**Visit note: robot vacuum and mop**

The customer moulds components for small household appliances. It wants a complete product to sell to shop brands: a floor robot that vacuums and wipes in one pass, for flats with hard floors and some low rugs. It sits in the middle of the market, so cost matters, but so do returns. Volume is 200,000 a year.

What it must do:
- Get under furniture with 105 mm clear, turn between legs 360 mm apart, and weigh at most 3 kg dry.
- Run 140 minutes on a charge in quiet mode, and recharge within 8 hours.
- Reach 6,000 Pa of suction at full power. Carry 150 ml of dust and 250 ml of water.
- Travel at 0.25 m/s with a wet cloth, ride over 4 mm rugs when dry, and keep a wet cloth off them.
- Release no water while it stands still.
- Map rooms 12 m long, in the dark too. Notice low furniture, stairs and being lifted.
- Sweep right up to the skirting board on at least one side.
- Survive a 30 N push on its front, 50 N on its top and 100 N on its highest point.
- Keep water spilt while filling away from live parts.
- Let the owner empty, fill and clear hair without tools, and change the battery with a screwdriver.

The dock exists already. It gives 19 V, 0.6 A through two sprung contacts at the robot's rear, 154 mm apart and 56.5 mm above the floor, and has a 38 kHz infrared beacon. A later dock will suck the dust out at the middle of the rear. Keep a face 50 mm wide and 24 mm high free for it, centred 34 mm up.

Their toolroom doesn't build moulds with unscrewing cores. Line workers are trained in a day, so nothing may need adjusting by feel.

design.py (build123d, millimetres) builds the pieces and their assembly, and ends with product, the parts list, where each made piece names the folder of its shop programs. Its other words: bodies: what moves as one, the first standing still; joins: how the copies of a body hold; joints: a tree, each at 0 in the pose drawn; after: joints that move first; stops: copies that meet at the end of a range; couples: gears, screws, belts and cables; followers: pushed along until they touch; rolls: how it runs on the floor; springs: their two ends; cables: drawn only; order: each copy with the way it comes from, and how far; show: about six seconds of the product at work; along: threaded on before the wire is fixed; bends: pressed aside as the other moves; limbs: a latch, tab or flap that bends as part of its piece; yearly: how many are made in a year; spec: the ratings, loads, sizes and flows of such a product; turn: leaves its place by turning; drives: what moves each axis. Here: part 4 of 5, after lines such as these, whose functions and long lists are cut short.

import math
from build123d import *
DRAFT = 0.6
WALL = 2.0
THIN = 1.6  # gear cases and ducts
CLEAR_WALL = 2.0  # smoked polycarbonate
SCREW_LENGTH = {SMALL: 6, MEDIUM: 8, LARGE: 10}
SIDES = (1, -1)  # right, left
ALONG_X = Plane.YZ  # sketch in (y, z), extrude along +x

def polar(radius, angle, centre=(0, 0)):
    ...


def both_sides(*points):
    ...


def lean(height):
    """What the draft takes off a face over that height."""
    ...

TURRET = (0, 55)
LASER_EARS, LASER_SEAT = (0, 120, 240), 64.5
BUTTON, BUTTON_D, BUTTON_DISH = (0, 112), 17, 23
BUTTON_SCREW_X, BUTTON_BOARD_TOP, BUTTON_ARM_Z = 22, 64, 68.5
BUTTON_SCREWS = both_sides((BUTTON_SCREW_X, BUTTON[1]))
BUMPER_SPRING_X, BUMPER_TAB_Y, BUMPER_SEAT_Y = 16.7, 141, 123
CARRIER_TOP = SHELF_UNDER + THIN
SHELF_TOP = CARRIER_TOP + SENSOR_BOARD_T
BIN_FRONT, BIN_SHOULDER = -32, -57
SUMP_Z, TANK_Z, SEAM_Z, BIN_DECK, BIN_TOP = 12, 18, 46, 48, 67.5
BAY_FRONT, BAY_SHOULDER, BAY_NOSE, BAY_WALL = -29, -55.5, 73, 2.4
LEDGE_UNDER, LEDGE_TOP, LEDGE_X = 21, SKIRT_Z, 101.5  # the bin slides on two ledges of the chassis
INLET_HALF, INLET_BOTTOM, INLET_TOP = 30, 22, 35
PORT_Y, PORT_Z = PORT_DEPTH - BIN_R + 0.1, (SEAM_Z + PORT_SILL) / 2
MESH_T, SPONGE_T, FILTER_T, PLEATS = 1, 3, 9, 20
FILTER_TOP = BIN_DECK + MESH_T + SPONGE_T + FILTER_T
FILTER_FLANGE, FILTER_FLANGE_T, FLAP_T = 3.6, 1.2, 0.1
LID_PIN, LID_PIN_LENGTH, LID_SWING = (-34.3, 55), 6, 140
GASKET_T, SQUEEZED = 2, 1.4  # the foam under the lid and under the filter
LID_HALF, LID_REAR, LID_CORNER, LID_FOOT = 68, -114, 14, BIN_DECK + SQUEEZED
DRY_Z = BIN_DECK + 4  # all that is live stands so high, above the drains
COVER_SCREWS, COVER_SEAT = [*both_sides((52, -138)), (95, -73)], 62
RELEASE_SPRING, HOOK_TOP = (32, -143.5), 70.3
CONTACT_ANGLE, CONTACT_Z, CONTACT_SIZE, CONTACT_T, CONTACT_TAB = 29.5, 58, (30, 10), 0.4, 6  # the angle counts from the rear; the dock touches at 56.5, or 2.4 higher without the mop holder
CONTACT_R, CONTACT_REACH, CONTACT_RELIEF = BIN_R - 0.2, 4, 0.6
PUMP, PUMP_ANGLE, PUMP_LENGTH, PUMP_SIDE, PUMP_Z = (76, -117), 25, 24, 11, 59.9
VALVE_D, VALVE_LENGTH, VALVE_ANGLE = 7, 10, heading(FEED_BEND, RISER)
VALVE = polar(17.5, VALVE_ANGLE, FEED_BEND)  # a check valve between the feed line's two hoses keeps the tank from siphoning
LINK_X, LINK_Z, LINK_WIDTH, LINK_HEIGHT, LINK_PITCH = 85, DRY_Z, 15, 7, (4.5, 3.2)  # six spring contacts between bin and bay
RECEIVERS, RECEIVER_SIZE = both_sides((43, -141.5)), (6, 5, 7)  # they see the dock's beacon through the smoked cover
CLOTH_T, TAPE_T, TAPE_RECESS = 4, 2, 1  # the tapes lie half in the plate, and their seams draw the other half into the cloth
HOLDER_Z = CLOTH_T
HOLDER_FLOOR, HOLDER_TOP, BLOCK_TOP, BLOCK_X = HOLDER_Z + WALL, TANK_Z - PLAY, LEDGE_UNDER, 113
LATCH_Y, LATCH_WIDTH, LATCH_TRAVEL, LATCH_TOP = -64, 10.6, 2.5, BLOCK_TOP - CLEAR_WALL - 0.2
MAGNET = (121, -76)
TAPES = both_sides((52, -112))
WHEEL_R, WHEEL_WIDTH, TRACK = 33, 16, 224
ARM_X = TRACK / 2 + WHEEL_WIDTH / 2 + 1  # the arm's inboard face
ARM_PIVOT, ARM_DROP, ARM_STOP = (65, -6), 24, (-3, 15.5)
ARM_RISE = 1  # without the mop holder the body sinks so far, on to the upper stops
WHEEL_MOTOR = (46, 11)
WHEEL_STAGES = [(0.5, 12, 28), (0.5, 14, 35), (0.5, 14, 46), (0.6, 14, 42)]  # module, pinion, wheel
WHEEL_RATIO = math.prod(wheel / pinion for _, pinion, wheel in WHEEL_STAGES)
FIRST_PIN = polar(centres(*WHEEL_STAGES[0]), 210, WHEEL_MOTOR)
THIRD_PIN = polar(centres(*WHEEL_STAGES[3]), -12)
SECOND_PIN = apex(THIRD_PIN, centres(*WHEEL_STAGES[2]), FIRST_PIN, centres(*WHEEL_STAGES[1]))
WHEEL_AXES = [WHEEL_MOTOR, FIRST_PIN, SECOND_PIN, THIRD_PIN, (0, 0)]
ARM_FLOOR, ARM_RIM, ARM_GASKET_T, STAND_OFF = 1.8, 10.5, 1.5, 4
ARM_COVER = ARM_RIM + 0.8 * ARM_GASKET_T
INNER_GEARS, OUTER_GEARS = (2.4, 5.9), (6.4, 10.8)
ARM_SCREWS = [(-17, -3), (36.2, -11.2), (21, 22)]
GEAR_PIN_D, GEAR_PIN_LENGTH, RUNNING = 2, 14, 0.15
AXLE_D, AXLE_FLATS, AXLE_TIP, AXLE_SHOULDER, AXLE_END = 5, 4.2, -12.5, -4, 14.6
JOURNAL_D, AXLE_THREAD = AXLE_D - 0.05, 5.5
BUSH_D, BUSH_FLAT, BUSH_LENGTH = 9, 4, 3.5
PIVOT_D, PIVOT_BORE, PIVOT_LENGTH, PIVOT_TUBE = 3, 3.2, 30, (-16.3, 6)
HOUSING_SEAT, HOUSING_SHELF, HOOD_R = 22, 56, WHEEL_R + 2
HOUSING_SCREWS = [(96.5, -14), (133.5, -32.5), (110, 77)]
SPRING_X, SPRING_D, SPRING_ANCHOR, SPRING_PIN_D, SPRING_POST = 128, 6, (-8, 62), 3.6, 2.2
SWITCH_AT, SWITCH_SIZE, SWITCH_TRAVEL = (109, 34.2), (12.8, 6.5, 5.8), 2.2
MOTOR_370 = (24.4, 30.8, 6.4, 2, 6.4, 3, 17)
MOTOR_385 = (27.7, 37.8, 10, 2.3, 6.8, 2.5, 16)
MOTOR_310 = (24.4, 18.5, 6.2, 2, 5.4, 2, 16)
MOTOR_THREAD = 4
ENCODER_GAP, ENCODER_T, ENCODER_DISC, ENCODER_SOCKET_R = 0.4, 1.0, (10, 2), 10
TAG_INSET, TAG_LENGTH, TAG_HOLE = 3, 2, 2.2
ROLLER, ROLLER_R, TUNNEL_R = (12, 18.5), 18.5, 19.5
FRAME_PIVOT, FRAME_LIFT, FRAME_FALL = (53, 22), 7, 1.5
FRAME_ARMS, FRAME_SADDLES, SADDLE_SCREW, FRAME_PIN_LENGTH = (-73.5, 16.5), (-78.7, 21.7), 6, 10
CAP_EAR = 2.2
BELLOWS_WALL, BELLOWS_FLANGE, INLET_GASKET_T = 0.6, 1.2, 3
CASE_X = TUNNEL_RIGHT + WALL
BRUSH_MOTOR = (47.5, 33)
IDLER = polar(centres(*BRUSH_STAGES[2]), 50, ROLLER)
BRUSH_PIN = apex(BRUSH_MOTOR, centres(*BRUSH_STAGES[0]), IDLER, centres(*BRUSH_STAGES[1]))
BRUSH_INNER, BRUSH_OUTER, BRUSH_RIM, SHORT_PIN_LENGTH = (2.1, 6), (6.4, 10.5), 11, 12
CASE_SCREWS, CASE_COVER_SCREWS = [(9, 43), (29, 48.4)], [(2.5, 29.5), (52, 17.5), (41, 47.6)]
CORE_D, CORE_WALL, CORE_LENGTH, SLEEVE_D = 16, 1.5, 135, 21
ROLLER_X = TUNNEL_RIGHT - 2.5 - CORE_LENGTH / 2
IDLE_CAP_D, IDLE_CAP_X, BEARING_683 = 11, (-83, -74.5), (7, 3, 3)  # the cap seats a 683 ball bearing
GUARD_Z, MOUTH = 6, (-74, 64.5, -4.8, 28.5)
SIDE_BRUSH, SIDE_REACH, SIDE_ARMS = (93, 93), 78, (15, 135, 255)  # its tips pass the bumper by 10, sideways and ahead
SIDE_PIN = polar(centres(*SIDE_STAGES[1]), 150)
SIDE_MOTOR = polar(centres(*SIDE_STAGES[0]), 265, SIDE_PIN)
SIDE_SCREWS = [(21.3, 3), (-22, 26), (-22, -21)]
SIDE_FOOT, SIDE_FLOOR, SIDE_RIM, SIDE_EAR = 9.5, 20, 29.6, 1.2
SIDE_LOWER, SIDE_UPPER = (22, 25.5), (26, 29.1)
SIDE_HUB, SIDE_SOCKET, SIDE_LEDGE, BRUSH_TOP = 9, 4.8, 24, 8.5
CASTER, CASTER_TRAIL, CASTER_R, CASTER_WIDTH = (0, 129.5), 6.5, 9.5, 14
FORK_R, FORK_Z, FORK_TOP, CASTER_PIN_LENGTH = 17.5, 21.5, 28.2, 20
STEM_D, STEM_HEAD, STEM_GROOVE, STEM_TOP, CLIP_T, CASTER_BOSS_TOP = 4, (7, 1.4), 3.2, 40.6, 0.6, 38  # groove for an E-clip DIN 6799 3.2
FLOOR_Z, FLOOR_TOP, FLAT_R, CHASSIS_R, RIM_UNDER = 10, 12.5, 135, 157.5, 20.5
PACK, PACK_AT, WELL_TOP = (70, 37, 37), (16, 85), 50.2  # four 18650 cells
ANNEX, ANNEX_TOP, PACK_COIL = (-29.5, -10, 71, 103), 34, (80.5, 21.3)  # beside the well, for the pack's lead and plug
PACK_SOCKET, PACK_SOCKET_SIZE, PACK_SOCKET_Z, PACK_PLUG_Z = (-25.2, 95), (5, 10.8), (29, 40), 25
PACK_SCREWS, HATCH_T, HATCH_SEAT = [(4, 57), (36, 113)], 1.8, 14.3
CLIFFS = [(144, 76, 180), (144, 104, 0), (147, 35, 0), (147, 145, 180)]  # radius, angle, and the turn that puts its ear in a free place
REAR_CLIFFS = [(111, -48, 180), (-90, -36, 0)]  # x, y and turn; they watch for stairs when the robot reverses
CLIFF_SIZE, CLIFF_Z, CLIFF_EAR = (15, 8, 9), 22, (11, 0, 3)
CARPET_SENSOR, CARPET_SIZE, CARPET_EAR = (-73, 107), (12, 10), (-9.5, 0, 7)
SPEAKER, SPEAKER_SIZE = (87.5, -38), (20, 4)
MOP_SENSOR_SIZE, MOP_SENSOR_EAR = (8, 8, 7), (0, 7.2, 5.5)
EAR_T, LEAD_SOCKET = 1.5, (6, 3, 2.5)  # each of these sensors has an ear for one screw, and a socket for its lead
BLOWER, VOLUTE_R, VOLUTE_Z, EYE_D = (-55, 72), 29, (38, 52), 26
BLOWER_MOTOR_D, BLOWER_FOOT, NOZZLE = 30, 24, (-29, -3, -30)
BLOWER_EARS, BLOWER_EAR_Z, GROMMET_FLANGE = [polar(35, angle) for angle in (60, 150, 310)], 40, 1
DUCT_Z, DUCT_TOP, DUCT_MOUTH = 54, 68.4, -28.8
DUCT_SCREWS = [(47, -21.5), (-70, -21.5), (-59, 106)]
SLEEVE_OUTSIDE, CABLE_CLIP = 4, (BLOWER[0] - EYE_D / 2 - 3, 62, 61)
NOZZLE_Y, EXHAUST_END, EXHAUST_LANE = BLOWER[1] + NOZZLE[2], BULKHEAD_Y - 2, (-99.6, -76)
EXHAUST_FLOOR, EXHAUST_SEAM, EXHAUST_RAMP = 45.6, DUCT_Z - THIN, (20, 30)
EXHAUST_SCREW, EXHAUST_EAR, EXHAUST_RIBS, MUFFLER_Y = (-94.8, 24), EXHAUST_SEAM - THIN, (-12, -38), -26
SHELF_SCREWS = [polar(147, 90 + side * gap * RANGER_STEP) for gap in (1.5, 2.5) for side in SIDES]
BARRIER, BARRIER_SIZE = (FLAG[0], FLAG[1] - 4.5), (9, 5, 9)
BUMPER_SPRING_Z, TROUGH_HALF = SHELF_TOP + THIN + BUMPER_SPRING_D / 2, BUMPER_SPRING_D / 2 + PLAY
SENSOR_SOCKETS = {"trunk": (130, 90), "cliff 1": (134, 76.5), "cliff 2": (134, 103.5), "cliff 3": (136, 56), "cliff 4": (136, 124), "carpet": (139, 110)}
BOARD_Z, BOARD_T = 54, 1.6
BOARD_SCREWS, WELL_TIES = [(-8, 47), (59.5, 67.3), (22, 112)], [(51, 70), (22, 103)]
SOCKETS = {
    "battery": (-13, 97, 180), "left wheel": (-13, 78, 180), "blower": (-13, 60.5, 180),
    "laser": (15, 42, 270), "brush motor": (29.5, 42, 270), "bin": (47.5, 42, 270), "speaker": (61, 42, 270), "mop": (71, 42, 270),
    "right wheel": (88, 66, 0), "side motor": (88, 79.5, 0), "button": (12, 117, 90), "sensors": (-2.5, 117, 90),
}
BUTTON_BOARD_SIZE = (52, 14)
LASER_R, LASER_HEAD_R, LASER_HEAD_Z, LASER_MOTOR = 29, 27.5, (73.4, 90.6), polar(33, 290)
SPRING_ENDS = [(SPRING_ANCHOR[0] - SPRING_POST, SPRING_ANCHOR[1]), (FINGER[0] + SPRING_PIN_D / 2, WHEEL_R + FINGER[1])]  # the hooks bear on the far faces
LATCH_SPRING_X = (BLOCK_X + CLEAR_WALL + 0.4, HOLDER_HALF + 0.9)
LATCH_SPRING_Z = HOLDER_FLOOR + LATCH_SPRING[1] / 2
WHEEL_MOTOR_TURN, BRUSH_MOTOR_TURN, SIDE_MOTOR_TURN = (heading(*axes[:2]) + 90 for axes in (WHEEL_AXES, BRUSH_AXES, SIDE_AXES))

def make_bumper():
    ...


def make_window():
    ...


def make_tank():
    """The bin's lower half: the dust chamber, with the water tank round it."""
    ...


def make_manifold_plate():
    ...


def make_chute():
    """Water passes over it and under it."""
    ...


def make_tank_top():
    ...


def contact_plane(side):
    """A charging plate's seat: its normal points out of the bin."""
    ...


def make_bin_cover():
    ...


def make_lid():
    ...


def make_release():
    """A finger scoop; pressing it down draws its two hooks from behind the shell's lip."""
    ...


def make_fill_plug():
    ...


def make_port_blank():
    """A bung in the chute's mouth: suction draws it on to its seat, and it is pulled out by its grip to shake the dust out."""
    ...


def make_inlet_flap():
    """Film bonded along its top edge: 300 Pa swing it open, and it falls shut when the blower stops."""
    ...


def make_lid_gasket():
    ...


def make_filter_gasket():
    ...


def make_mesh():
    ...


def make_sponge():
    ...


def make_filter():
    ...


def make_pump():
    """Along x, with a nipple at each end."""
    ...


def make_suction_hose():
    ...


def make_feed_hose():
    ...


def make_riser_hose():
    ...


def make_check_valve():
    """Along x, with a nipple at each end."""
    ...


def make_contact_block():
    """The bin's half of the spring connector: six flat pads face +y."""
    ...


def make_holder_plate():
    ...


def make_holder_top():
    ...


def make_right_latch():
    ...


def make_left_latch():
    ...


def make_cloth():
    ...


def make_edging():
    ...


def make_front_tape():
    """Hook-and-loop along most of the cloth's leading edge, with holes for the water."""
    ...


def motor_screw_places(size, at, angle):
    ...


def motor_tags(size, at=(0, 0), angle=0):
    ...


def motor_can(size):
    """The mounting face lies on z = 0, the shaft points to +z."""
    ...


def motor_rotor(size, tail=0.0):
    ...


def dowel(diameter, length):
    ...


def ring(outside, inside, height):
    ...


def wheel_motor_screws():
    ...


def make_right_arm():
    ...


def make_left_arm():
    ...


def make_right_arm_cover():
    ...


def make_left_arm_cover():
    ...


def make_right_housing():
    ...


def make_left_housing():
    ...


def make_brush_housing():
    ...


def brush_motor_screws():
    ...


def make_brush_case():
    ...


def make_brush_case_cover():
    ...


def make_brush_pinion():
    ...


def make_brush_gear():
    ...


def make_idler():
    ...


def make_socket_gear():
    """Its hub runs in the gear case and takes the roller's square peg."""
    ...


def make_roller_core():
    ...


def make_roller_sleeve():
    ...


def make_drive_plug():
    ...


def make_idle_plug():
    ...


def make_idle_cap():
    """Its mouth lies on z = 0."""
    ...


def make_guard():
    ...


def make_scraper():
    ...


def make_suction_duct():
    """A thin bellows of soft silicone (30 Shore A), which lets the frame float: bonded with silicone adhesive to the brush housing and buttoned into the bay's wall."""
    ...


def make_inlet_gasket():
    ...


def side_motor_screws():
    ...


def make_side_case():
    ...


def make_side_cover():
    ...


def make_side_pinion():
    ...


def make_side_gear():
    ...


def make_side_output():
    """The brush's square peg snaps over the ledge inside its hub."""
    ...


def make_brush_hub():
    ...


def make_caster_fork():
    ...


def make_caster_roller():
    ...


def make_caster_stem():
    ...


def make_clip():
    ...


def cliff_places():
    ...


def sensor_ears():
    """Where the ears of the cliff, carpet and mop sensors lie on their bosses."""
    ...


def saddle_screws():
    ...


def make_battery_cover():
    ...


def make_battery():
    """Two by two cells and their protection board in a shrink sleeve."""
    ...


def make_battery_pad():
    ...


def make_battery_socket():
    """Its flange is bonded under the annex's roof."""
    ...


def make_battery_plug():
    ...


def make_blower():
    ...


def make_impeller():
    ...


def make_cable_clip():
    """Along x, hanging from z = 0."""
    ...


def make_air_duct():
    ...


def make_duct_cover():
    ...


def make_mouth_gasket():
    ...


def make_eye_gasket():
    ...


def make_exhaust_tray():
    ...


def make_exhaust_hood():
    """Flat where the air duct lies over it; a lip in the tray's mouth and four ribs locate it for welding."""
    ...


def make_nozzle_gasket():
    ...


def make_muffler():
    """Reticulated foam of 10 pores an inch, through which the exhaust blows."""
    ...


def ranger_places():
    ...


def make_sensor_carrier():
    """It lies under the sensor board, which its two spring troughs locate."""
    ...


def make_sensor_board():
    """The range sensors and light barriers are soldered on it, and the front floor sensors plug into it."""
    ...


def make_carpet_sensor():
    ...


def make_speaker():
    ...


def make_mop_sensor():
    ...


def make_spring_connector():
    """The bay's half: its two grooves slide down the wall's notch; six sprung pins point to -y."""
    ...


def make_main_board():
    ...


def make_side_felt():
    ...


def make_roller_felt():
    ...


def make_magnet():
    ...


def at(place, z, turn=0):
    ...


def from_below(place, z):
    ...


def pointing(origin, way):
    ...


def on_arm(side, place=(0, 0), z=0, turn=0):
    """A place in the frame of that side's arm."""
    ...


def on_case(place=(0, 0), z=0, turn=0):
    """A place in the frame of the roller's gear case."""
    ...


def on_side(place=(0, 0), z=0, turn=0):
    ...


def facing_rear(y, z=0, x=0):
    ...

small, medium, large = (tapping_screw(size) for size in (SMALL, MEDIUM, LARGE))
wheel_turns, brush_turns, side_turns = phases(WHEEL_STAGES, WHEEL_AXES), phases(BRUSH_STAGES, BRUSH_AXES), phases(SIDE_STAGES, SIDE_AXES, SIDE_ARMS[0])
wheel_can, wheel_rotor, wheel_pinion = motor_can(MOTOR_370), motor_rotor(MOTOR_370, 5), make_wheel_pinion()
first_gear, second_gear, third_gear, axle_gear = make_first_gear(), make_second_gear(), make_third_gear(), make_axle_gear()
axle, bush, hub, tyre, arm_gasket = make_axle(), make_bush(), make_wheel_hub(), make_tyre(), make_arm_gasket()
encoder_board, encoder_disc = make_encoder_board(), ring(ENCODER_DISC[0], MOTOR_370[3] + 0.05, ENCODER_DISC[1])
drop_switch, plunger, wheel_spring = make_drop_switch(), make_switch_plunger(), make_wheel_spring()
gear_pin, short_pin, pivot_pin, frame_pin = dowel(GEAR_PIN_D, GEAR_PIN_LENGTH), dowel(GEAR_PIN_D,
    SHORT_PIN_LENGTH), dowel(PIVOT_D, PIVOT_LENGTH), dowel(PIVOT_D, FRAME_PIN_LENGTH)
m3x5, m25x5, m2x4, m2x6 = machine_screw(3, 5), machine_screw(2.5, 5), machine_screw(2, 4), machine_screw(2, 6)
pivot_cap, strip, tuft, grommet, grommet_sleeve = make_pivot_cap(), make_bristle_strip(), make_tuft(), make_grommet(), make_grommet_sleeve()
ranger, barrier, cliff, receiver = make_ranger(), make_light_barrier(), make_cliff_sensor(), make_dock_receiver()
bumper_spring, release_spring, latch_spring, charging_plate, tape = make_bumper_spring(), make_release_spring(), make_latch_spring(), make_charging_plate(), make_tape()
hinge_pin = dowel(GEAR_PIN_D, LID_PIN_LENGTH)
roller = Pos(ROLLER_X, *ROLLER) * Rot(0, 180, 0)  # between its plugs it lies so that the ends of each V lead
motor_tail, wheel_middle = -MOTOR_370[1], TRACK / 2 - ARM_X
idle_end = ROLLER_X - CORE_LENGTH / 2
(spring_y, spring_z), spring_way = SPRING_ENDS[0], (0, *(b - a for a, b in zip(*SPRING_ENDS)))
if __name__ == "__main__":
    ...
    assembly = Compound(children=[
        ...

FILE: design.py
        *[from_below(place, BUTTON_BOARD_TOP - BOARD_T) * medium for place in BUTTON_SCREWS],  # Button screw
        Location() * make_bumper(),  # Bumper-1
        Location() * make_window(),  # Window-1
        *[pointing((side * BUMPER_SPRING_X, BUMPER_SEAT_Y, BUMPER_SPRING_Z), (0, 1, 0)) * bumper_spring for side in SIDES],  # Bumper spring
        Location() * make_sensor_carrier(),  # Sensor carrier-1
        at((0, 0), CARRIER_TOP) * make_sensor_board(),  # Sensor board-1
        *[at(place, SHELF_TOP) * medium for place in SHELF_SCREWS],  # Carrier screw
        *[place * ranger for place in ranger_places()],  # Range sensor
        *[at(place, SHELF_TOP) * barrier for place in both_sides(BARRIER)],  # Light barrier
        *[place * Pos(0, 0, CLIFF_Z) * cliff for place in cliff_places()],  # Cliff sensor
        at(CARPET_SENSOR, FLOOR_TOP) * make_carpet_sensor(),  # Carpet sensor-1
        at(MAGNET, LEDGE_TOP) * make_mop_sensor(),  # Mop sensor-1
        *[at((x, y), z + EAR_T) * small for x, y, z in sensor_ears()],  # Sensor screw
        at(SPEAKER, FLOOR_TOP) * make_speaker(),  # Speaker-1
        at((LINK_X, BAY_SHOULDER), LINK_Z) * make_spring_connector(),  # Spring connector-1
        at((0, 0), BOARD_Z) * make_main_board(),  # Main board-1
        *[at(place, BOARD_Z + BOARD_T) * medium for place in BOARD_SCREWS],  # Board screw
        at(PACK_AT, FLOOR_Z + HATCH_T) * make_battery(),  # Battery-1
        at(PACK_SOCKET, 0) * make_battery_socket(),  # Battery socket-1
        at(PACK_SOCKET, 0) * make_battery_plug(),  # Battery plug-1
        at(PACK_AT, WELL_TOP - GASKET_T) * make_battery_pad(),  # Battery pad-1
        Location() * make_battery_cover(),  # Battery cover-1
        *[from_below(place, HATCH_SEAT - THIN) * medium for place in PACK_SCREWS],  # Battery screw
        at(BLOWER, 0) * make_blower(),  # Blower-1
        at(BLOWER, 0) * make_impeller(),  # Impeller-1
        *[at(BLOWER, 0) * at(ear, BLOWER_EAR_Z - GROMMET_FLANGE) * grommet for ear in BLOWER_EARS],  # Grommet
        *[at(BLOWER, 0) * at(ear, BLOWER_EAR_Z - GROMMET_FLANGE) * grommet_sleeve for ear in BLOWER_EARS],  # Grommet sleeve
        *[at(BLOWER, 0) * at(ear, BLOWER_EAR_Z + WALL + GROMMET_FLANGE) * large for ear in BLOWER_EARS],  # Blower screw
        facing_rear(NOZZLE_Y, x=BLOWER[0]) * make_nozzle_gasket(),  # Nozzle gasket-1
        Location() * make_exhaust_tray(),  # Exhaust tray-1
        Location() * make_exhaust_hood(),  # Exhaust hood-1
        facing_rear(MUFFLER_Y) * make_muffler(),  # Muffler-1
        at(EXHAUST_SCREW, EXHAUST_SEAM) * medium,  # Exhaust screw-1
        at(BLOWER, VOLUTE_Z[1]) * make_eye_gasket(),  # Eye gasket-1
        Location() * make_air_duct(),  # Air duct-1
        Location() * make_duct_cover(),  # Duct cover-1
        Pos(lean(CABLE_CLIP[2] - DUCT_Z), 0, 0) * Pos(*CABLE_CLIP) * Rot(0, 90 + DRAFT, 0) * Rot(0, 0, 90) * make_cable_clip(),  # Cable clip-1
        facing_rear(DUCT_MOUTH + 0.1) * make_mouth_gasket(),  # Mouth gasket-1
        *[at(place, DUCT_Z + THIN) * medium for place in DUCT_SCREWS],  # Duct screw
        Location() * make_right_housing(),  # Right housing-1
        Location() * make_left_housing(),  # Left housing-1
        *[at((side * x, y), HOUSING_SEAT + 2.5) * large for side in SIDES for x, y in HOUSING_SCREWS],  # Housing screw
        *[at((side * SWITCH_AT[0], SWITCH_AT[1]), HOUSING_SHELF) * drop_switch for side in SIDES],  # Drop switch
        *[at((side * SWITCH_AT[0], SWITCH_AT[1]), HOUSING_SHELF) * plunger for side in SIDES],  # Switch plunger
        *[pointing((side * SPRING_X, spring_y, spring_z), spring_way) * wheel_spring for side in SIDES],  # Wheel spring
        *[on_arm(side, ARM_PIVOT, (sum(PIVOT_TUBE) - PIVOT_LENGTH) / 2) * pivot_pin for side in SIDES],  # Pivot pin
        on_arm(1) * make_right_arm(),  # Right arm-1
        on_arm(-1) * make_left_arm(),  # Left arm-1
        on_arm(1) * make_right_arm_cover(),  # Right arm cover-1
        on_arm(-1) * make_left_arm_cover(),  # Left arm cover-1
        *[Pos(side * (ARM_X + ARM_RIM + ARM_GASKET_T / 2) - ARM_GASKET_T / 2, 0, WHEEL_R) * ALONG_X.location * arm_gasket for side in SIDES],  # Arm gasket
        *[on_arm(side, place, ARM_COVER + THIN) * small for side in SIDES for place in ARM_SCREWS],  # Arm screw
        *[on_arm(side, z=z) * bush for side in SIDES for z in (INNER_GEARS[0] - 0.15 - BUSH_LENGTH, OUTER_GEARS[1] + 0.15)],  # Bush
        *[on_arm(side, place, 0.1) * gear_pin for side in SIDES for place in WHEEL_AXES[1:4]],  # Gear pin
        *[on_arm(side, WHEEL_MOTOR, 0, WHEEL_MOTOR_TURN) * wheel_can for side in SIDES],  # Wheel motor
        *[on_arm(side, WHEEL_MOTOR) * wheel_rotor for side in SIDES],  # Wheel rotor
        *[on_arm(side, place, ARM_FLOOR) * m3x5 for side in SIDES for place in wheel_motor_screws()],  # Wheel motor screw
        *[on_arm(side, WHEEL_MOTOR, motor_tail - ENCODER_GAP, WHEEL_MOTOR_TURN) * Rot(180, 0, 0) * encoder_board for side in SIDES],  # Encoder board
        *[on_arm(side, WHEEL_MOTOR, motor_tail - 5) * encoder_disc for side in SIDES],  # Encoder disc
        *[on_arm(side, WHEEL_MOTOR, INNER_GEARS[0] - 0.1, wheel_turns[0]) * wheel_pinion for side in SIDES],  # Wheel pinion
        *[on_arm(side, FIRST_PIN, 0, wheel_turns[1]) * first_gear for side in SIDES],  # First gear
        *[on_arm(side, SECOND_PIN, 0, wheel_turns[2]) * second_gear for side in SIDES],  # Second gear
        *[on_arm(side, THIRD_PIN, 0, wheel_turns[3]) * third_gear for side in SIDES],  # Third gear
        *[on_arm(side) * axle_gear for side in SIDES],  # Axle gear
        *[on_arm(side) * axle for side in SIDES],  # Axle
        *[on_arm(side, z=wheel_middle) * hub for side in SIDES],  # Wheel hub
        *[on_arm(side, z=wheel_middle) * tyre for side in SIDES],  # Tyre
        *[on_arm(side, z=AXLE_TIP - 1.6) * Rot(180, 0, 0) * m2x6 for side in SIDES],  # Hub screw
        at(CASTER, 0) * make_caster_fork(),  # Caster fork-1
        at(CASTER, 0) * make_caster_stem(),  # Caster stem-1
        at(CASTER, CASTER_BOSS_TOP + 0.2) * make_clip(),  # Caster clip-1
        pointing((-CASTER_PIN_LENGTH / 2, CASTER[1] - CASTER_TRAIL, CASTER_R), (1, 0, 0)) * dowel(GEAR_PIN_D, CASTER_PIN_LENGTH),  # Caster pin-1
        pointing((0, CASTER[1] - CASTER_TRAIL, CASTER_R), (1, 0, 0)) * make_caster_roller(),  # Caster roller-1
        Location() * make_brush_housing(),  # Brush housing-1
        *[pointing((arm - math.copysign(WALL, saddle - arm), *FRAME_PIVOT), (saddle - arm, 0, 0)) * frame_pin for arm, saddle in zip(FRAME_ARMS, FRAME_SADDLES)],  # Frame pin
        *[Pos(x, *FRAME_PIVOT) * pivot_cap for x in FRAME_SADDLES],  # Pivot cap
        *[at(place, FRAME_PIVOT[1] + CAP_EAR) * medium for place in saddle_screws()],  # Cap screw
        Location() * make_suction_duct(),  # Suction duct-1
        facing_rear(BIN_FRONT - lean(SEAM_Z) + INLET_GASKET_T) * Rot(-DRAFT, 0, 0) * make_inlet_gasket(),  # Inlet gasket-1
        on_case() * make_brush_case(),  # Brush case-1
        on_case() * make_brush_case_cover(),  # Brush case cover-1
        *[on_case(place, -WALL) * Rot(180, 0, 0) * medium for place in CASE_SCREWS],  # Case screw
        *[on_case(place, BRUSH_RIM + THIN) * small for place in CASE_COVER_SCREWS],  # Case cover screw
        on_case(BRUSH_MOTOR, 0, BRUSH_MOTOR_TURN) * motor_can(MOTOR_385),  # Brush motor-1
        on_case(BRUSH_MOTOR) * motor_rotor(MOTOR_385),  # Brush rotor-1
        *[on_case(place, THIN) * m25x5 for place in brush_motor_screws()],  # Brush motor screw
        *[place * short_pin for place in (on_case(BRUSH_PIN), on_case(IDLER), on_side(SIDE_PIN, SIDE_FLOOR))],  # Short pin
        on_case(BRUSH_MOTOR, BRUSH_INNER[0] - 0.1, brush_turns[0]) * make_brush_pinion(),  # Brush pinion-1
        on_case(BRUSH_PIN, 0, brush_turns[1]) * make_brush_gear(),  # Brush gear-1
        on_case(IDLER, 0, brush_turns[2]) * make_idler(),  # Idler-1
        on_case(ROLLER) * make_socket_gear(),  # Socket gear-1
        roller * make_roller_core(),  # Roller core-1
        roller * make_roller_sleeve(),  # Roller sleeve-1
        *[roller * Rot(turn, 0, 0) * strip for turn in (0, 180)],  # Bristle strip
        on_case(ROLLER, ROLLER_X + CORE_LENGTH / 2 - CASE_X) * make_drive_plug(),  # Drive plug-1
        pointing((idle_end, *ROLLER), (-1, 0, 0)) * make_idle_plug(),  # Idle plug-1
        pointing((idle_end + 3, *ROLLER), (-1, 0, 0)) * frame_pin,  # Roller pin-1
        pointing((idle_end - WALL, *ROLLER), (-1, 0, 0)) * make_roller_felt(),  # Roller felt-1
        pointing((IDLE_CAP_X[1], *ROLLER), (-1, 0, 0)) * ring(BEARING_683[0], 4.4, BEARING_683[2]),  # Bearing outer-1
        pointing((IDLE_CAP_X[1], *ROLLER), (-1, 0, 0)) * ring(4.3, *BEARING_683[1:]),  # Bearing inner-1
        pointing((IDLE_CAP_X[1], *ROLLER), (-1, 0, 0)) * make_idle_cap(),  # Idle cap-1
        Location() * make_guard(),  # Guard-1
        facing_rear(MOUTH[2] + 1) * make_scraper(),  # Scraper-1
        on_side() * make_side_case(),  # Side case-1
        on_side() * make_side_cover(),  # Side cover-1
        *[on_side(place, SIDE_RIM + THIN) * medium for place in SIDE_SCREWS],  # Side screw
        on_side(SIDE_MOTOR, SIDE_RIM + THIN, SIDE_MOTOR_TURN) * Rot(180, 0, 0) * motor_can(MOTOR_310),  # Side motor-1
        on_side(SIDE_MOTOR, SIDE_RIM + THIN) * Rot(180, 0, 0) * motor_rotor(MOTOR_310),  # Side rotor-1
        *[on_side(place, SIDE_RIM) * Rot(180, 0, 0) * m2x4 for place in side_motor_screws()],  # Side motor screw
        on_side(SIDE_MOTOR, SIDE_UPPER[0] - 0.1, side_turns[0]) * make_side_pinion(),  # Side pinion-1
        on_side(SIDE_PIN, 0, side_turns[1]) * make_side_gear(),  # Side gear-1
        on_side(turn=SIDE_ARMS[0]) * make_side_output(),  # Side output-1
        on_side(z=BRUSH_TOP) * make_side_felt(),  # Side felt-1
        on_side(turn=SIDE_ARMS[0]) * make_brush_hub(),  # Brush hub-1
        *[on_side(turn=turn) * tuft for turn in SIDE_ARMS],  # Tuft
        Location() * make_tank(),  # Tank-1
        Location() * make_tank_top(),  # Tank top-1
        Location() * make_manifold_plate(),  # Manifold plate-1
        Location() * make_bin_cover(),  # Bin cover-1
        *[at(place, COVER_SEAT + 1.5) * medium for place in COVER_SCREWS],  # Cover screw
        Location() * make_lid(),  # Lid-1
        *[pointing((side * (LID_HALF - 3), *LID_PIN), (side, 0, 0)) * hinge_pin for side in SIDES],  # Lid pin
        at((0, 0), BIN_DECK) * make_lid_gasket(),  # Lid gasket-1
        at((0, 0), BIN_DECK) * make_mesh(),  # Mesh-1
        at((0, 0), BIN_DECK + MESH_T) * make_sponge(),  # Sponge-1
        at((0, 0), FILTER_TOP - FILTER_T) * make_filter(),  # Filter-1
        at((0, 0), FILTER_TOP - FILTER_FLANGE_T - GASKET_T) * make_filter_gasket(),  # Filter gasket-1
        Location() * make_release(),  # Release-1
        *[at(place, BIN_DECK) * release_spring for place in both_sides(RELEASE_SPRING)],  # Release spring
        Location() * make_fill_plug(),  # Fill plug-1
        facing_rear(PORT_Y, PORT_Z) * make_chute(),  # Chute-1
        facing_rear(PORT_Y, PORT_Z) * make_port_blank(),  # Port blank-1
        facing_rear(BIN_FRONT - WALL - lean(SEAM_Z - INLET_TOP), INLET_TOP) * Rot(-DRAFT, 0, 0) * make_inlet_flap(),  # Inlet flap-1
        *[contact_plane(side).location * charging_plate for side in SIDES],  # Charging plate
        at((LINK_X, BIN_SHOULDER), LINK_Z) * make_contact_block(),  # Contact block-1
        *[at(place, DRY_Z) * receiver for place in RECEIVERS],  # Dock receiver
        at(PUMP, PUMP_Z, PUMP_ANGLE) * make_pump(),  # Pump-1
        Location() * make_suction_hose(),  # Suction hose-1
        Location() * make_feed_hose(),  # Feed hose-1
        Location() * make_riser_hose(),  # Riser hose-1
        at(VALVE, PUMP_Z, VALVE_ANGLE) * make_check_valve(),  # Check valve-1
        Location() * make_holder_plate(),  # Holder plate-1
        Location() * make_holder_top(),  # Holder top-1
        Location() * make_right_latch(),  # Right latch-1
        Location() * make_left_latch(),  # Left latch-1
        *[pointing((side * LATCH_SPRING_X[0], LATCH_Y, LATCH_SPRING_Z), (side, 0, 0)) * latch_spring for side in SIDES],  # Latch spring
        at(MAGNET, BLOCK_TOP - CLEAR_WALL - 2) * make_magnet(),  # Magnet-1
        *[at(place, HOLDER_Z + TAPE_RECESS - TAPE_T) * tape for place in TAPES],  # Tape
        at((0, 0), HOLDER_Z + TAPE_RECESS - TAPE_T) * make_front_tape(),  # Front tape-1
        Location() * make_cloth(),  # Cloth-1
        Location() * make_edging(),  # Edging-1
    ])


# ---------------------------------------------------------------- the product


def made(name, material, finish, **more):
    return {name: {"folder": name.lower().replace(" ", "_"), "material": material, "finish": finish, **more}}


def bought(name, sold_as, finish=None, material=None, grams=None, **more):
    given = {"finish": finish, "material": material, "grams": grams}
    return {name: {"bought": sold_as, **{key: value for key, value in given.items() if value}, **more}}


def copies(name, first, last=None):
    return [f"{name}-{k}" for k in (range(first, last + 1) if last else range(1, first + 1))]


def ones(*names):
    return [f"{name}-1" for name in names]


def motor(name, sold_as, size, pitch, can_grams, rotor_grams):
    threads = [{"male": False, "d": size[5], "pitch": pitch, "from": [x, y, 0], "to": [x, y, -MOTOR_THREAD]} for x, y in motor_screw_places(size, (0, 0), 0)]
    return {**bought(f"{name} motor", sold_as, "zinc steel", "steel", can_grams, threads=threads),
            **bought(f"{name} rotor", sold_as, "steel", "steel", rotor_grams)}


def put(names, way=None, travel=None, **more):
    return {"put": [names] if isinstance(names, str) else names, **({"from": list(way), "travel": travel} if way else {}), **more}


def group(name, steps, way, travel):
    return [{"group": name, "steps": steps}, put("@" + name, way, travel)]


def hinge(name, on, place, axis, **more):
    return {"name": name, "type": "hinge", "on": on, "moves": name, "at": list(place), "axis": list(axis), **more}


def slide(name, on, place, axis, travel, **more):
    return {"name": name, "type": "slide", "on": on, "moves": name, "at": list(place), "axis": list(axis), "range": [0, travel], **more}


def gear_train(stages, joints, wheels, pinions):
    """Couples from the output back to the motor. joints run from the motor on; wheels and pinions are the copies of each stage."""
    return [{"follows": joints[k], "drive": joints[k + 1], "ratio": -stages[k][2] / stages[k][1], "between": [pinions[k], wheels[k]]}
            for k in reversed(range(len(stages)))]


def stop(joint, value, *between):
    return {"joint": joint, "at": value, "between": list(between)}


UP, DOWN, RIGHT, LEFT, FRONT, REAR = (0, 0, 1), (0, 0, -1), (1, 0, 0), (-1, 0, 0), (0, 1, 0), (0, -1, 0)
WHITE, BLACK, GREY, SMOKED = "#f1f0ee plastic", "#1b1b1d plastic", "#77797c plastic", "#4a4642 plastic"
NATURAL, DARK_RUBBER, DARK_FOAM, GREEN = "#ece8dc plastic", "black rubber", "#3a3a3c foam", "#1d5c34 plastic"
RED, BLUE, YELLOW = "#c0281e", "#2a62c9", "#e0b81e"
FOUR_WIRES = [RED, "black", "white", YELLOW]
POM, STEEL = "acetal (POM)", "spring steel"
SCANNER, FAN = "time-of-flight laser scanner 15 m with motor, 5 V 1.5 W", "brushless DC motor with centrifugal fan and driver, 14.4 V 40 W, 38000 rpm, 6000 Pa"
SWITCH = "long-stroke subminiature microswitch 30 V 0.1 A"
TAPPING = {size: f"TAPPING {size:g}x{length}" for size, length in SCREW_LENGTH.items()}


def wheel_module(number, hand, side):
    """What one wheel module adds to the product's bodies, joins, joints and order."""
    own = lambda name, count=1: copies(name, count * (number - 1) + 1, count * number)
    one = lambda name: f"{name}-{number}"
    arm, cover, housing = (f"{hand} {name}-1" for name in ("arm", "arm cover", "housing"))
    names = [f"{hand.lower()} {name}" for name in ("rotor", "first gear", "second gear", "third gear", "wheel", "arm", "switch")]
    rotor, first, second, third, wheel, swing, switch = names
    out, inward, x = (side, 0, 0), (-side, 0, 0), side * ARM_X
    gears = [one(name) for name in ("Wheel pinion", "First gear", "Second gear", "Third gear", "Axle gear")]
    return {
        "bodies": {
            swing: [arm, cover, one("Arm gasket"), one("Wheel motor"), one("Encoder board"), *own("Arm screw", 3),
                    *own("Bush", 2), *own("Gear pin", 3), *own("Wheel motor screw", 2)],
            wheel: [one(name) for name in ("Axle", "Axle gear", "Wheel hub", "Tyre", "Hub screw")],
            third: [gears[3]], second: [gears[2]], first: [gears[1]],
            rotor: [one("Wheel rotor"), gears[0], one("Encoder disc")],
            switch: [one("Switch plunger")],
        },
        "joins": [
            *[[pin, arm, "press"] for pin in own("Gear pin", 3)], [own("Bush", 2)[0], arm, "press"], [own("Bush", 2)[1], cover, "press"],
            [one("Encoder board"), one("Wheel motor"), "solder"], [one("Encoder disc"), one("Wheel rotor"), "glue"], [gears[0], one("Wheel rotor"), "press"],
            [one("Axle gear"), one("Axle"), "press"], [one("Tyre"), one("Wheel hub"), "overmould"],
            [one("Pivot pin"), housing, "press"],
        ],
        "joints": [
            hinge(swing, "frame", (x, ARM_PIVOT[0], WHEEL_R + ARM_PIVOT[1]), RIGHT, range=[-ARM_RISE, ARM_DROP], lifted=True),
            *[hinge(name, swing, (x, y, WHEEL_R + z), LEFT) for name, (y, z) in reversed(list(zip(names, WHEEL_AXES)))],
            slide(switch, "frame", (side * SWITCH_AT[0], SWITCH_AT[1], HOUSING_SHELF + SWITCH_SIZE[2] / 2), REAR, SWITCH_TRAVEL),
        ],
        "stops": [stop(swing, -ARM_RISE, arm, housing), stop(swing, ARM_DROP, arm, housing)],
        "couples": gear_train(WHEEL_STAGES, names, gears[1:], gears),
        "followers": [{"joint": switch, "between": [one("Switch plunger"), arm], "toward": -1}],
        "springs": [{"copy": one("Wheel spring"), "from": ["frame", [side * SPRING_X, *SPRING_ENDS[0]]], "to": [swing, [side * SPRING_X, *SPRING_ENDS[1]]]}],
        # 4 mN m rated at the motor and 9.4 at the driver's current limit, which spares the gears; 5,000 rpm; 75% through four stages
        "drives": [{"joint": wheel, "by": [one("Wheel motor"), one("Wheel rotor")], "rated": 0.17, "peak": 0.4, "speed": round(5000 * 6 / WHEEL_RATIO)}],
        "order": [
            *group(f"{hand} module", [
                put(arm), put([own("Bush", 2)[0], *own("Gear pin", 3)], out, 25),
                put([one("Wheel motor"), one("Wheel rotor")], inward, 30), put(own("Wheel motor screw", 2), out, 20), put(gears[0], out, 20),
                put(one("Encoder board"), inward, 12), put(one("Encoder disc"), inward, 10),
                put([gears[1], gears[3]], out, 20), put(gears[2], out, 20),
                *group(f"{hand} axle", [put(one("Axle")), put(gears[4], out, 20)], out, 35),
                put(one("Arm gasket"), out, 10),
                *group(f"{hand} cover", [put(cover), put(own("Bush", 2)[1], inward, 10)], out, 12),
                put(own("Arm screw", 3), out, 15),
                *group(f"{hand} wheel", [put(one("Wheel hub")), put(one("Tyre"), in_place="poured")], inward, 30),
                put(one("Hub screw"), inward, 15), put(housing, UP, 70), put(one("Pivot pin"), out, 45),
                put([one("Drop switch"), one("Switch plunger")], UP, 20), put(one("Wheel spring"), UP, 20),
            ], UP, 80),
            put(own("Housing screw", 3), UP, 60),
        ],
    }


def cable(diameter, colour, start, *between):
    """From one end through points to the other; an end is (body, point, the way in which the cable leaves it)."""
    (body, first, leaves), (last_body, last, back) = start, between[-1]
    points = [Vector(point) for point in (first, *between[:-1], last)]
    ways = [Vector(leaves), *[(b - a).normalized() + (c - b).normalized() for a, b, c in zip(points, points[1:], points[2:])], -Vector(back)]
    bodies = [body] * (len(points) - 1) + [last_body]
    rounded = lambda vector: [round(v, 2) for v in vector]
    return {"d": diameter, "finish": f"{colour} rubber", "through": [[on, rounded(point), rounded(way.normalized())]
        for on, point, way in zip(bodies, points, ways)]}


def wires(colours, side_by_side, start, *between, diameter=0.8):
    """Single wires that run beside one another."""
    shifted = lambda point, k: Vector(point) + Vector(side_by_side) * diameter * (k - (len(colours) - 1) / 2)
    end = lambda body, point, way, k: (body, shifted(point, k), way)
    return [cable(diameter, colour, end(*start, k), *[shifted(point, k) for point in between[:-1]], end(*between[-1], k)) for k, colour in enumerate(colours)]


def socket(name, pin=0.0):
    """A cable's end in a socket of the main board, that far from the socket's middle."""
    x, y, facing = SOCKETS[name]
    return "frame", (*polar(pin, facing + 90, (x, y)), BOARD_Z + BOARD_T + 2.2), (*polar(1, facing), 0)


def on_top(place, z):
    return "frame", (*place, z), UP


def encoder_socket(side, arm):
    y, z = polar(ENCODER_SOCKET_R, WHEEL_MOTOR_TURN + 180, WHEEL_MOTOR)
    return arm, (side * (ARM_X - MOTOR_370[1] - ENCODER_GAP - ENCODER_T - 1.5), y, WHEEL_R + z), (0, *polar(1, WHEEL_MOTOR_TURN + 180))


def switch_tags(side):
    return "frame", (side * (SWITCH_AT[0] - SWITCH_SIZE[0] / 2), SWITCH_AT[1], HOUSING_SHELF + SWITCH_SIZE[2] / 2), (-side, 0, 0)

def plate_tab(side):
    seat = contact_plane(side)
    return "bin", seat.from_local_coords((0, 1.2 - CONTACT_SIZE[1] / 2, -CONTACT_REACH)), -seat.z_dir


def on_sensor_board(name):
    return on_top(polar(*SENSOR_SOCKETS[name]), SHELF_TOP + 3)


def pack_lead(colour, k):
    """Over 90 long, it lies coiled in the annex: it is plugged in with the pack outside its well."""
    (x, y), end, steps = PACK_SOCKET, PACK_AT[0] - PACK[0] / 2 - 0.7, 20
    coiled = [(x + (end - x) * step / steps, *polar(6.8 + 1.6 * k, -90 - 45 * step, PACK_COIL)) for step in range(steps + 1)]
    bend = (x, *polar(9 + 2.2 * k, -45, (y - 9 + 0.8 * k, PACK_COIL[1] + 2.2 + 0.6 * k)))
    return cable(1.6, colour, ("frame", (x, y + 3 * k, PACK_PLUG_Z), DOWN), bend, *coiled[:-1], ("frame", coiled[-1], REAR))


def looms():
    """Blower, bin and sensors have sleeved leads of several cores. Each lead has a keyed plug of its own."""
    brush_tags = [("brush frame", (CASE_X - MOTOR_385[1] - TAG_LENGTH, *tag), LEFT) for tag in motor_tags(MOTOR_385, BRUSH_MOTOR, BRUSH_MOTOR_TURN)]
    side_tags = [("frame", (SIDE_BRUSH[0] + x, SIDE_BRUSH[1] + y, SIDE_RIM + THIN + MOTOR_310[1] + TAG_LENGTH - 0.6), RIGHT)
                 for x, y in motor_tags(MOTOR_310, SIDE_MOTOR, SIDE_MOTOR_TURN)]
    plugged = lambda place, top: on_top(place, top - LEAD_SOCKET[2])
    cliffs = [plugged(polar(radius, angle), CLIFF_Z + CLIFF_SIZE[2]) for radius, angle, _ in CLIFFS]
    rear_cliffs = [plugged((x, y), CLIFF_Z + CLIFF_SIZE[2]) for x, y, _ in REAR_CLIFFS]
    flipped = lambda side, *points: [(side * x, y, z) for x, y, z in points]
    laser_lead = ("frame", (*polar(9, -40, (TURRET[0] + LASER_MOTOR[0], TURRET[1] + LASER_MOTOR[1])), LASER_SEAT - 5.5), (*polar(1, -40), 0))
    block = lambda x: ("bin", (LINK_X + x, BIN_SHOULDER - 4, LINK_Z + 4.5), REAR)
    receivers = [("bin", (x, y + RECEIVER_SIZE[1] / 2, DRY_Z + 4.5), FRONT) for x, y in RECEIVERS]
    return [
        *wires([RED, "white", "black"], FRONT, socket("battery"), (-22, 96, 54.5), on_top(PACK_SOCKET, PACK_SOCKET_Z[1]), diameter=1.6),
        *[pack_lead(colour, k) for k, colour in enumerate([RED, "white", "black"], -1)],
        cable(2.6, "black", socket("blower"), (-20, 60, 55), (-26, 58, 39), (-32, 60, 31),
              ("frame", (*polar(BLOWER_MOTOR_D / 2, -25, BLOWER), 29), (*polar(1, -25), 0))),
        *wires([*FOUR_WIRES, BLUE], UP, socket("right wheel", 1.5), (97, 61, 59), (91, 44, 63), (70, 32, 54),
               (67, 18, 62), (82, 18, 66), encoder_socket(1, "right arm")),
        *wires(["white", "black"], UP, socket("right wheel", -3), (95, 58, 60), (91, 43, 66), (93, 37, 65), switch_tags(1)),
        *wires([*FOUR_WIRES, BLUE], UP, socket("left wheel", -1.5), (-26, 81, 57.5), (-42, 92, 60), (-62, 93, 61), (-74, 84, 61), (-75.5, 69, 61), (-75.5, 56, 61),
               (-84, 46, 64), (-92, 35, 65), (-92, 28.5, 62.5), (-89, 28, 58.5), (-87.5, 33, 57), encoder_socket(-1, "left arm")),
        *wires(["white", "black"], UP, socket("left wheel", 3), (-26, 78, 61), (-42, 93.5, 64.5), (-62, 94.5, 64.5), (-74.5, 84, 64.5), (-75.5, 69, 64.5), (-75.5, 56, 64.5),
               (-86, 50, 66), (-96, 43, 62), (-97.5, 36.5, 59.5), switch_tags(-1)),
        cable(1.3, RED, socket("brush motor", 1.5), (30, 35.5, 56), (27, 34.5, 51.5), (24, 39, 48.5), (22, 46, 47.5), (21, 53, 42), brush_tags[0]),
        cable(1.3, "black", socket("brush motor", -1.5), (26, 35, 54), (20, 35, 46), (17, 33, 40), (17, 34, 35), (20, 35, 31), brush_tags[1]),
        cable(1, RED, socket("side motor", -0.6), (91.5, 78.8, 57.9), (95, 78.7, 56.6), (95.8, 78.5, 53.6), (93.6, 78.3, 51.2), (89, 78.3, 51.1), side_tags[0]),
        cable(1, "black", socket("side motor", 0.6), (95, 85, 56), (93, 93, 52.5), (86, 96.6, 51.3), side_tags[1]),
        # two loops are long enough to be plugged in while the shell is lifted off
        *wires(FOUR_WIRES, UP, socket("laser"), (19, 36, 58), (36, 28, 58), (54, 22, 65), (62, 4, 66), (55, -12, 66), (43, -5, 63), (32, 7, 60), laser_lead),
        *wires(FOUR_WIRES, UP, socket("button"), (19, 125, 58), (32, 121, 61), (37, 102, 64), (48, 89, 65), (56, 98, 67), (43, 109, 68), (33, 123, 67),
               (19, 126, 66), ("frame", (SOCKETS["button"][0], BUTTON[1] + BUTTON_BOARD_SIZE[1] / 2, BUTTON_BOARD_TOP + 1.5), FRONT)),
        cable(3, "black", socket("bin"), (53, 20, 58), (71, -8, 58), (84, -34, 56), ("frame", (LINK_X, BAY_SHOULDER + 5, LINK_Z + LINK_HEIGHT / 2), FRONT)),
        *wires([RED, "black"], RIGHT, socket("speaker"), (69, 20, 58), (88, -4, 53), (92, -25, 36), on_top(SPEAKER, FLOOR_TOP + SPEAKER_SIZE[1] + 1)),
        *wires([RED, "black", "white"], RIGHT, socket("mop"), (78, 20, 60), (93, -10, 56), (97, -38, 47),
               (112, -47, 43), (120, -64, 42), plugged(MAGNET, LEDGE_TOP + MOP_SENSOR_SIZE[2])),
        # the rear cliff sensors; the left one's lead runs under the exhaust duct
        cable(1.4, "black", socket("mop", 4.5), (76, 37.5, 61.5), (82.5, 20, 61), (96, -8, 57), (98, -30, 43), (99.5, -42, 38), (108, -47.2, 36), rear_cliffs[0]),
        cable(1.4, "black", socket("left wheel", -6), (-26, 86.5, 57.3), (-41, 97, 57.3), (-62, 98, 57.3), (-76.5, 87, 57.3), (-75.5, 69, 57.2), (-75.5, 56, 57.2),
              (-84, 49, 58.5), (-92, 41.5, 58.8), (-95, 30, 59.5), (-96.5, 21, 56), (-97, 16.3, 49.5), (-96.5, 13, 42),
              (-95.5, 2, 36.5), (-95.5, -18, 36), (-93.5, -30, 35.5), rear_cliffs[1]),
        # a ribbon of twelve cores leads to the sensor board
        *wires(["#8c8f93"] * 12, RIGHT, socket("sensors"), (-1.5, 126, 56), on_sensor_board("trunk"), diameter=0.9),
        *[cable(1.4, "black", on_sensor_board(f"cliff {number}"), *flipped(side, (31, 128.7, 54), (31, 124, 55), (31, 120, 51), (31, 121, 45), (32, 128, 40), (34, 136, 37)), cliffs[number - 1])
          for number, side in ((1, 1), (2, -1))],
        *[cable(1.4, "black", on_sensor_board(f"cliff {number}"), *flipped(side, (74.6, 112.2, 53.6), (70, 110.5, 54.6), (66, 108.5, 50.5), (66.5, 106, 44), (75, 104, 39), (95, 99, 37), (115, 87, 37)), cliffs[number - 1])
          for number, side in ((3, 1), (4, -1))],
        cable(1.4, "white", on_sensor_board("carpet"), (-44, 126, 55), (-41, 119.5, 49), (-44, 110, 36), (-52, 102, 31), (-66, 101, 31), plugged(CARPET_SENSOR, FLOOR_TOP + CARPET_SIZE[1])),
        # inside the bin; the leads are soldered to the plates' tabs and potted
        *wires([RED, "black"], UP, block(-3), (83, -79, 55), (79, -90, 55), (75, -103, 59),
               ("bin", (*polar(PUMP_SIDE / 2, PUMP_ANGLE + 90, PUMP), PUMP_Z + 1), (*polar(1, PUMP_ANGLE + 70), 0))),
        cable(1.2, RED, block(1), (90, -88, 54), (92, -110, 53), (90, -124, 54), (76, -126, 54), plate_tab(1)),
        cable(1.2, "black", block(3), (89, -76, 52), (99, -95, 50), (97, -116, 50), (82, -127.5, 49.5),
              (68, -134, 50), (58, -132.5, 50), (50, -133.8, 50), (38, -134, 50),
              (0, -133, 50), (-40, -130, 50), (-62, -124, 52), (-71, -126, 54), plate_tab(-1)),
        cable(1.4, BLUE, block(-0.8), (83, -80, 51.5), (74.5, -100, 51), (68.3, -109.8, 51), (63.6, -114.1, 51), (57, -118.6, 51), (46, -123, 54), (42, -131, 56.5), receivers[0]),
        cable(1.4, BLUE, block(-1.9), (82.5, -80, 53), (74.5, -100, 52.6), (68.3, -109.8, 52.6), (63.6, -114.1, 52.6), (57, -118.6, 52.8), (36, -124, 52), (14, -131, 52), (-14, -131, 52), (-36, -128, 54), receivers[1]),
    ]


def cleaning(seconds):
    return {joint: round(360 * turns * seconds) for joint, turns in (("laser", 1.5), ("side brush", 1.5), ("roller", 2), ("impeller", 4))}


modules = [wheel_module(1, "Right", 1), wheel_module(2, "Left", -1)]
of_wheels = lambda key: [item for module in modules for item in module[key]]
BRUSH_JOINTS, BRUSH_GEARS = ["brush rotor", "brush gear", "idler", "roller"], ones("Brush pinion", "Brush gear", "Idler", "Socket gear")
SIDE_JOINTS, SIDE_GEARS = ["side rotor", "side gear", "side brush"], ones("Side pinion", "Side gear", "Side output")
LATCHES = {"right latch": LATCH_TRAVEL, "left latch": LATCH_TRAVEL}
TAPE_COPIES = ["Front tape-1", *copies("Tape", len(TAPES))]

body_steps = [
    put("Chassis-1"),
    put([*copies("Cliff sensor", 6), *ones("Carpet sensor", "Mop sensor", "Speaker", "Spring connector")], UP, 60),
    put(copies("Sensor screw", 8), UP, 60),
    put("Battery socket-1", DOWN, 35),
    *group("caster", [put("Caster fork-1"), put("Caster stem-1", DOWN, 35),
                      *group("caster roller", [put("Caster roller-1"), put("Caster pin-1", RIGHT, 30)], DOWN, 20)], DOWN, 35),
    put("Caster clip-1", LEFT, 10),
    *of_wheels("order"),
    *group("brush frame", [
        put("Brush housing-1"), put("Frame pin-1", LEFT, 15), put("Frame pin-2", RIGHT, 15),
        *group("brush gearbox", [
            put("Brush case-1"), put(copies("Short pin", 2), RIGHT, 20), put(ones("Brush motor", "Brush rotor"), LEFT, 20),
            put(copies("Brush motor screw", 2), RIGHT, 20),
            *[put(name, RIGHT, 20) for name in BRUSH_GEARS], put("Brush case cover-1", RIGHT, 12), put(copies("Case cover screw", 3), RIGHT, 12)], RIGHT, 50),
        put(copies("Case screw", 2), LEFT, 15)], UP, 70),
    put(copies("Pivot cap", 2), UP, 50), put(copies("Cap screw", 4), UP, 50),
    put("Suction duct-1", UP, 60),
    *group("side gearbox", [
        put("Side case-1"), put("Short pin-3", UP, 20), put("Side output-1", UP, 25), put("Side gear-1", UP, 20),
        *group("side motor", [put("Side cover-1"), put(ones("Side motor", "Side rotor"), UP, 15), put(copies("Side motor screw", 2), DOWN, 12),
                              put("Side pinion-1", DOWN, 12)], UP, 15)], UP, 60),
    put(copies("Side screw", 3), UP, 50),
    *group("blower", [put(ones("Blower", "Impeller")), put(copies("Grommet", 3), UP, 15), put(copies("Grommet sleeve", 3), UP, 15),
                      put("Eye gasket-1", UP, 10), put("Nozzle gasket-1", REAR, 10)], UP, 50),
    put(copies("Blower screw", 3), UP, 35),
    *group("exhaust", [put("Exhaust tray-1"), put("Muffler-1", UP, 15), put("Exhaust hood-1", UP, 20)], UP, 40),
    put("Exhaust screw-1", UP, 30),
    *group("air duct", [put("Air duct-1"), put("Duct cover-1", UP, 10), put("Mouth gasket-1", REAR, 10), put("Cable clip-1", LEFT, 10)], UP, 35),
    put(copies("Duct screw", 3), UP, 25),
    *group("sensors", [put("Sensor carrier-1"), put(copies("Bumper spring", 2), UP, 15),
                       *group("sensor board", [put("Sensor board-1"), put(copies("Range sensor", 9) + copies("Light barrier", 2), UP, 15)], UP, 15)], UP, 35),
    put(copies("Carrier screw", 4), UP, 30),
    put("Main board-1", UP, 25), put(copies("Board screw", 3), UP, 25),
    *group("bumper", [put("Bumper-1"), put("Window-1", FRONT, 160)], UP, 55),
    *group("shell", [
        put("Shell-1"), put("Turret cover-1", DOWN, 75), put(copies("Turret screw", 3), DOWN, 55),
        put(ones("Laser base", "Laser head"), DOWN, 75), put(copies("Laser screw", 3), DOWN, 55),
        put("Button-1", DOWN, 60), put("Button board-1", DOWN, 50), put(copies("Button screw", 2), DOWN, 55)], UP, 55),
    put(copies("Shell screw", 6), DOWN, 70), put("Top plate-1", UP, 25),
    put("Battery pad-1", DOWN, 55), put("Battery plug-1", DOWN, 30), put("Battery-1", DOWN, 55),
    put("Battery cover-1", DOWN, 20), put(copies("Battery screw", 2), DOWN, 25),
    {"group": "roller", "steps": [
        put("Roller core-1"), put("Roller sleeve-1", in_place="poured"), put("Bristle strip-1", REAR, 15),
        put("Bristle strip-2", FRONT, 15), put("Drive plug-1", RIGHT, 12),
        put("Idle plug-1", LEFT, 12), put("Roller pin-1", LEFT, 12), put("Roller felt-1", LEFT, 10),
        *group("idle cap", [put("Idle cap-1"), put(ones("Bearing outer", "Bearing inner"), RIGHT, 8)], LEFT, 10)]},
    put("@roller", path=[[-4.2, 0, 0], [0, 0, -45]]),
    *group("guard", [put("Guard-1"), put("Scraper-1", FRONT, 10)], DOWN, 25),
    *group("side brush", [put("Brush hub-1"), put(copies("Tuft", 3), DOWN, 10), put("Side felt-1", UP, 20)], DOWN, 25),
]
bin_steps = [
    put("Tank-1"), put("Manifold plate-1", DOWN, 10), put("Inlet flap-1", path=[[0, -5, 0], [0, 0, 30]]),
    put("Chute-1", REAR, 65), put("Port blank-1", REAR, 15), put("Tank top-1", UP, 30), put("Inlet gasket-1", FRONT, 10),
    put(ones("Pump", "Check valve"), UP, 15), put(ones("Suction hose", "Feed hose", "Riser hose"), in_place="threaded"), put(copies("Release spring", 2), UP, 20), put("Release-1", UP, 20),
    put(["Contact block-1", *copies("Dock receiver", 2)], UP, 15), *group("bin cover", [put("Bin cover-1"),
        *[put(name, contact_plane(side).z_dir, 12) for name, side in zip(copies("Charging plate", 2), SIDES)]], UP, 25),
    put(copies("Cover screw", 3), UP, 15), put("Fill plug-1", UP, 15), put(ones("Lid gasket", "Mesh"), UP, 25), put("Sponge-1", UP, 25),
    *group("filter", [put("Filter-1"), put("Filter gasket-1", DOWN, 12)], UP, 25), put("Lid-1", UP, 25),
    put("Lid pin-1", RIGHT, 12), put("Lid pin-2", LEFT, 12),
]
holder_steps = [
    put("Holder top-1"), put([*ones("Magnet", "Right latch", "Left latch")], DOWN, 20),
    put(copies("Latch spring", 2), DOWN, 15), put("Holder plate-1", DOWN, 10),
    *group("cloth", [put("Cloth-1"), put("Edging-1", UP, 10), put(TAPE_COPIES, UP, 10)], DOWN, 10),
]

product = {
    "name": "Robot vacuum and mop",
    "yearly": 200000,
    "pieces": {
        **made("Chassis", "ABS", BLACK), **made("Shell", "ABS", WHITE), **made("Top plate", "ABS", "#dddcdb plastic"), **made("Turret cover", "ABS", WHITE),
        **made("Button", "PC", WHITE), **made("Bumper", "ABS", WHITE), **made("Window", "PC", "#241f1c plastic"), **made("Sensor carrier", "ABS", BLACK),
        **made("Battery cover", "ABS", BLACK), **made("Battery pad", "foam", DARK_FOAM), **made("Bumper spring", STEEL, "steel"),
        **made("Main board", "FR4", GREEN), **made("Button board", "FR4", GREEN), **made("Encoder board", "FR4", GREEN), **made("Sensor board", "FR4", GREEN),
        **made("Air duct", "ABS", BLACK), **made("Duct cover", "ABS", BLACK), **made("Suction duct", "silicone", DARK_RUBBER),
        **made("Exhaust tray", "ABS", BLACK), **made("Exhaust hood", "ABS", BLACK), **made("Nozzle gasket", "foam", DARK_FOAM),
        **made("Inlet gasket", "foam", DARK_FOAM), **made("Mouth gasket", "foam", DARK_FOAM),
        **made("Eye gasket", "foam", DARK_FOAM), **made("Muffler", "foam", DARK_FOAM),
        **made("Right housing", "ABS", BLACK), **made("Left housing", "ABS", BLACK), **made("Right arm", "ABS", BLACK), **made("Left arm", "ABS", BLACK),
        **made("Right arm cover", "ABS", BLACK), **made("Left arm cover", "ABS", BLACK), **made("Arm gasket", "silicone", DARK_RUBBER),
        **made("Wheel pinion", "brass C360", "brass"), **made("First gear", POM, NATURAL),
        **made("Second gear", "PA6", NATURAL), **made("Third gear", POM, NATURAL),
        **made("Axle gear", "PA6", NATURAL), **made("Bush", "sintered bronze", "bronze"), **made("Wheel spring", STEEL, "steel"),
        **made("Axle", "cold-heading steel C10C", "steel", threads=[{"male": False, "d": 2, "pitch": 0.4,
            "from": [0, 0, AXLE_TIP], "to": [0, 0, AXLE_TIP + AXLE_THREAD]}]),
        **made("Wheel hub", "ABS", BLACK), **made("Tyre", "TPE", "#4b4b48 rubber"),
        **made("Caster fork", POM, BLACK), **made("Caster roller", "PA6", NATURAL), **made("Caster stem", "cold-heading steel C10C", "zinc steel"),
        **made("Brush housing", "ABS", BLACK), **made("Brush case", "PA6", BLACK), **made("Brush case cover", "PA6", BLACK), **made("Pivot cap", POM, BLACK),
        **made("Brush pinion", "brass C360", "brass"), **made("Brush gear", POM, NATURAL), **made("Idler", "PA6", NATURAL), **made("Socket gear", POM, NATURAL),
        **made("Roller core", "ABS", GREY), **made("Roller sleeve", "TPE", "#6f7275 rubber"),
        **made("Drive plug", "ABS", GREY), **made("Idle plug", "ABS", GREY),
        **made("Idle cap", "ABS", GREY), **made("Roller felt", "felt", "#d8d4c8 felt"), **made("Guard", "ABS", "#333437 plastic"),
        **made("Scraper", "rubber NBR", DARK_RUBBER),
        **made("Side case", POM, BLACK), **made("Side cover", POM, BLACK),
        **made("Side pinion", "brass C360", "brass"), **made("Side gear", POM, NATURAL),
        **made("Side output", "PA6", NATURAL), **made("Side felt", "felt", "#d8d4c8 felt"), **made("Brush hub", "PA6", GREY),
        **made("Tank", "PC", SMOKED), **made("Tank top", "PC", SMOKED), **made("Manifold plate", "PC", SMOKED), **made("Chute", "PC", SMOKED),
        **made("Bin cover", "PC", SMOKED), **made("Lid", "PC", "#6e6a66 clear"),
        **made("Release", "ABS", BLACK), **made("Release spring", "stainless steel 304", "steel"), **made("Fill plug", "silicone", "#5fdbe6 rubber"),
        **made("Port blank", "rubber EPDM", DARK_RUBBER), **made("Inlet flap", "PET", "clear", flexible=True),
        **made("Lid gasket", "foam", DARK_FOAM), **made("Sponge", "foam", DARK_FOAM),
        **made("Filter gasket", "foam", DARK_FOAM), **made("Charging plate", "brass C260", "nickel"),
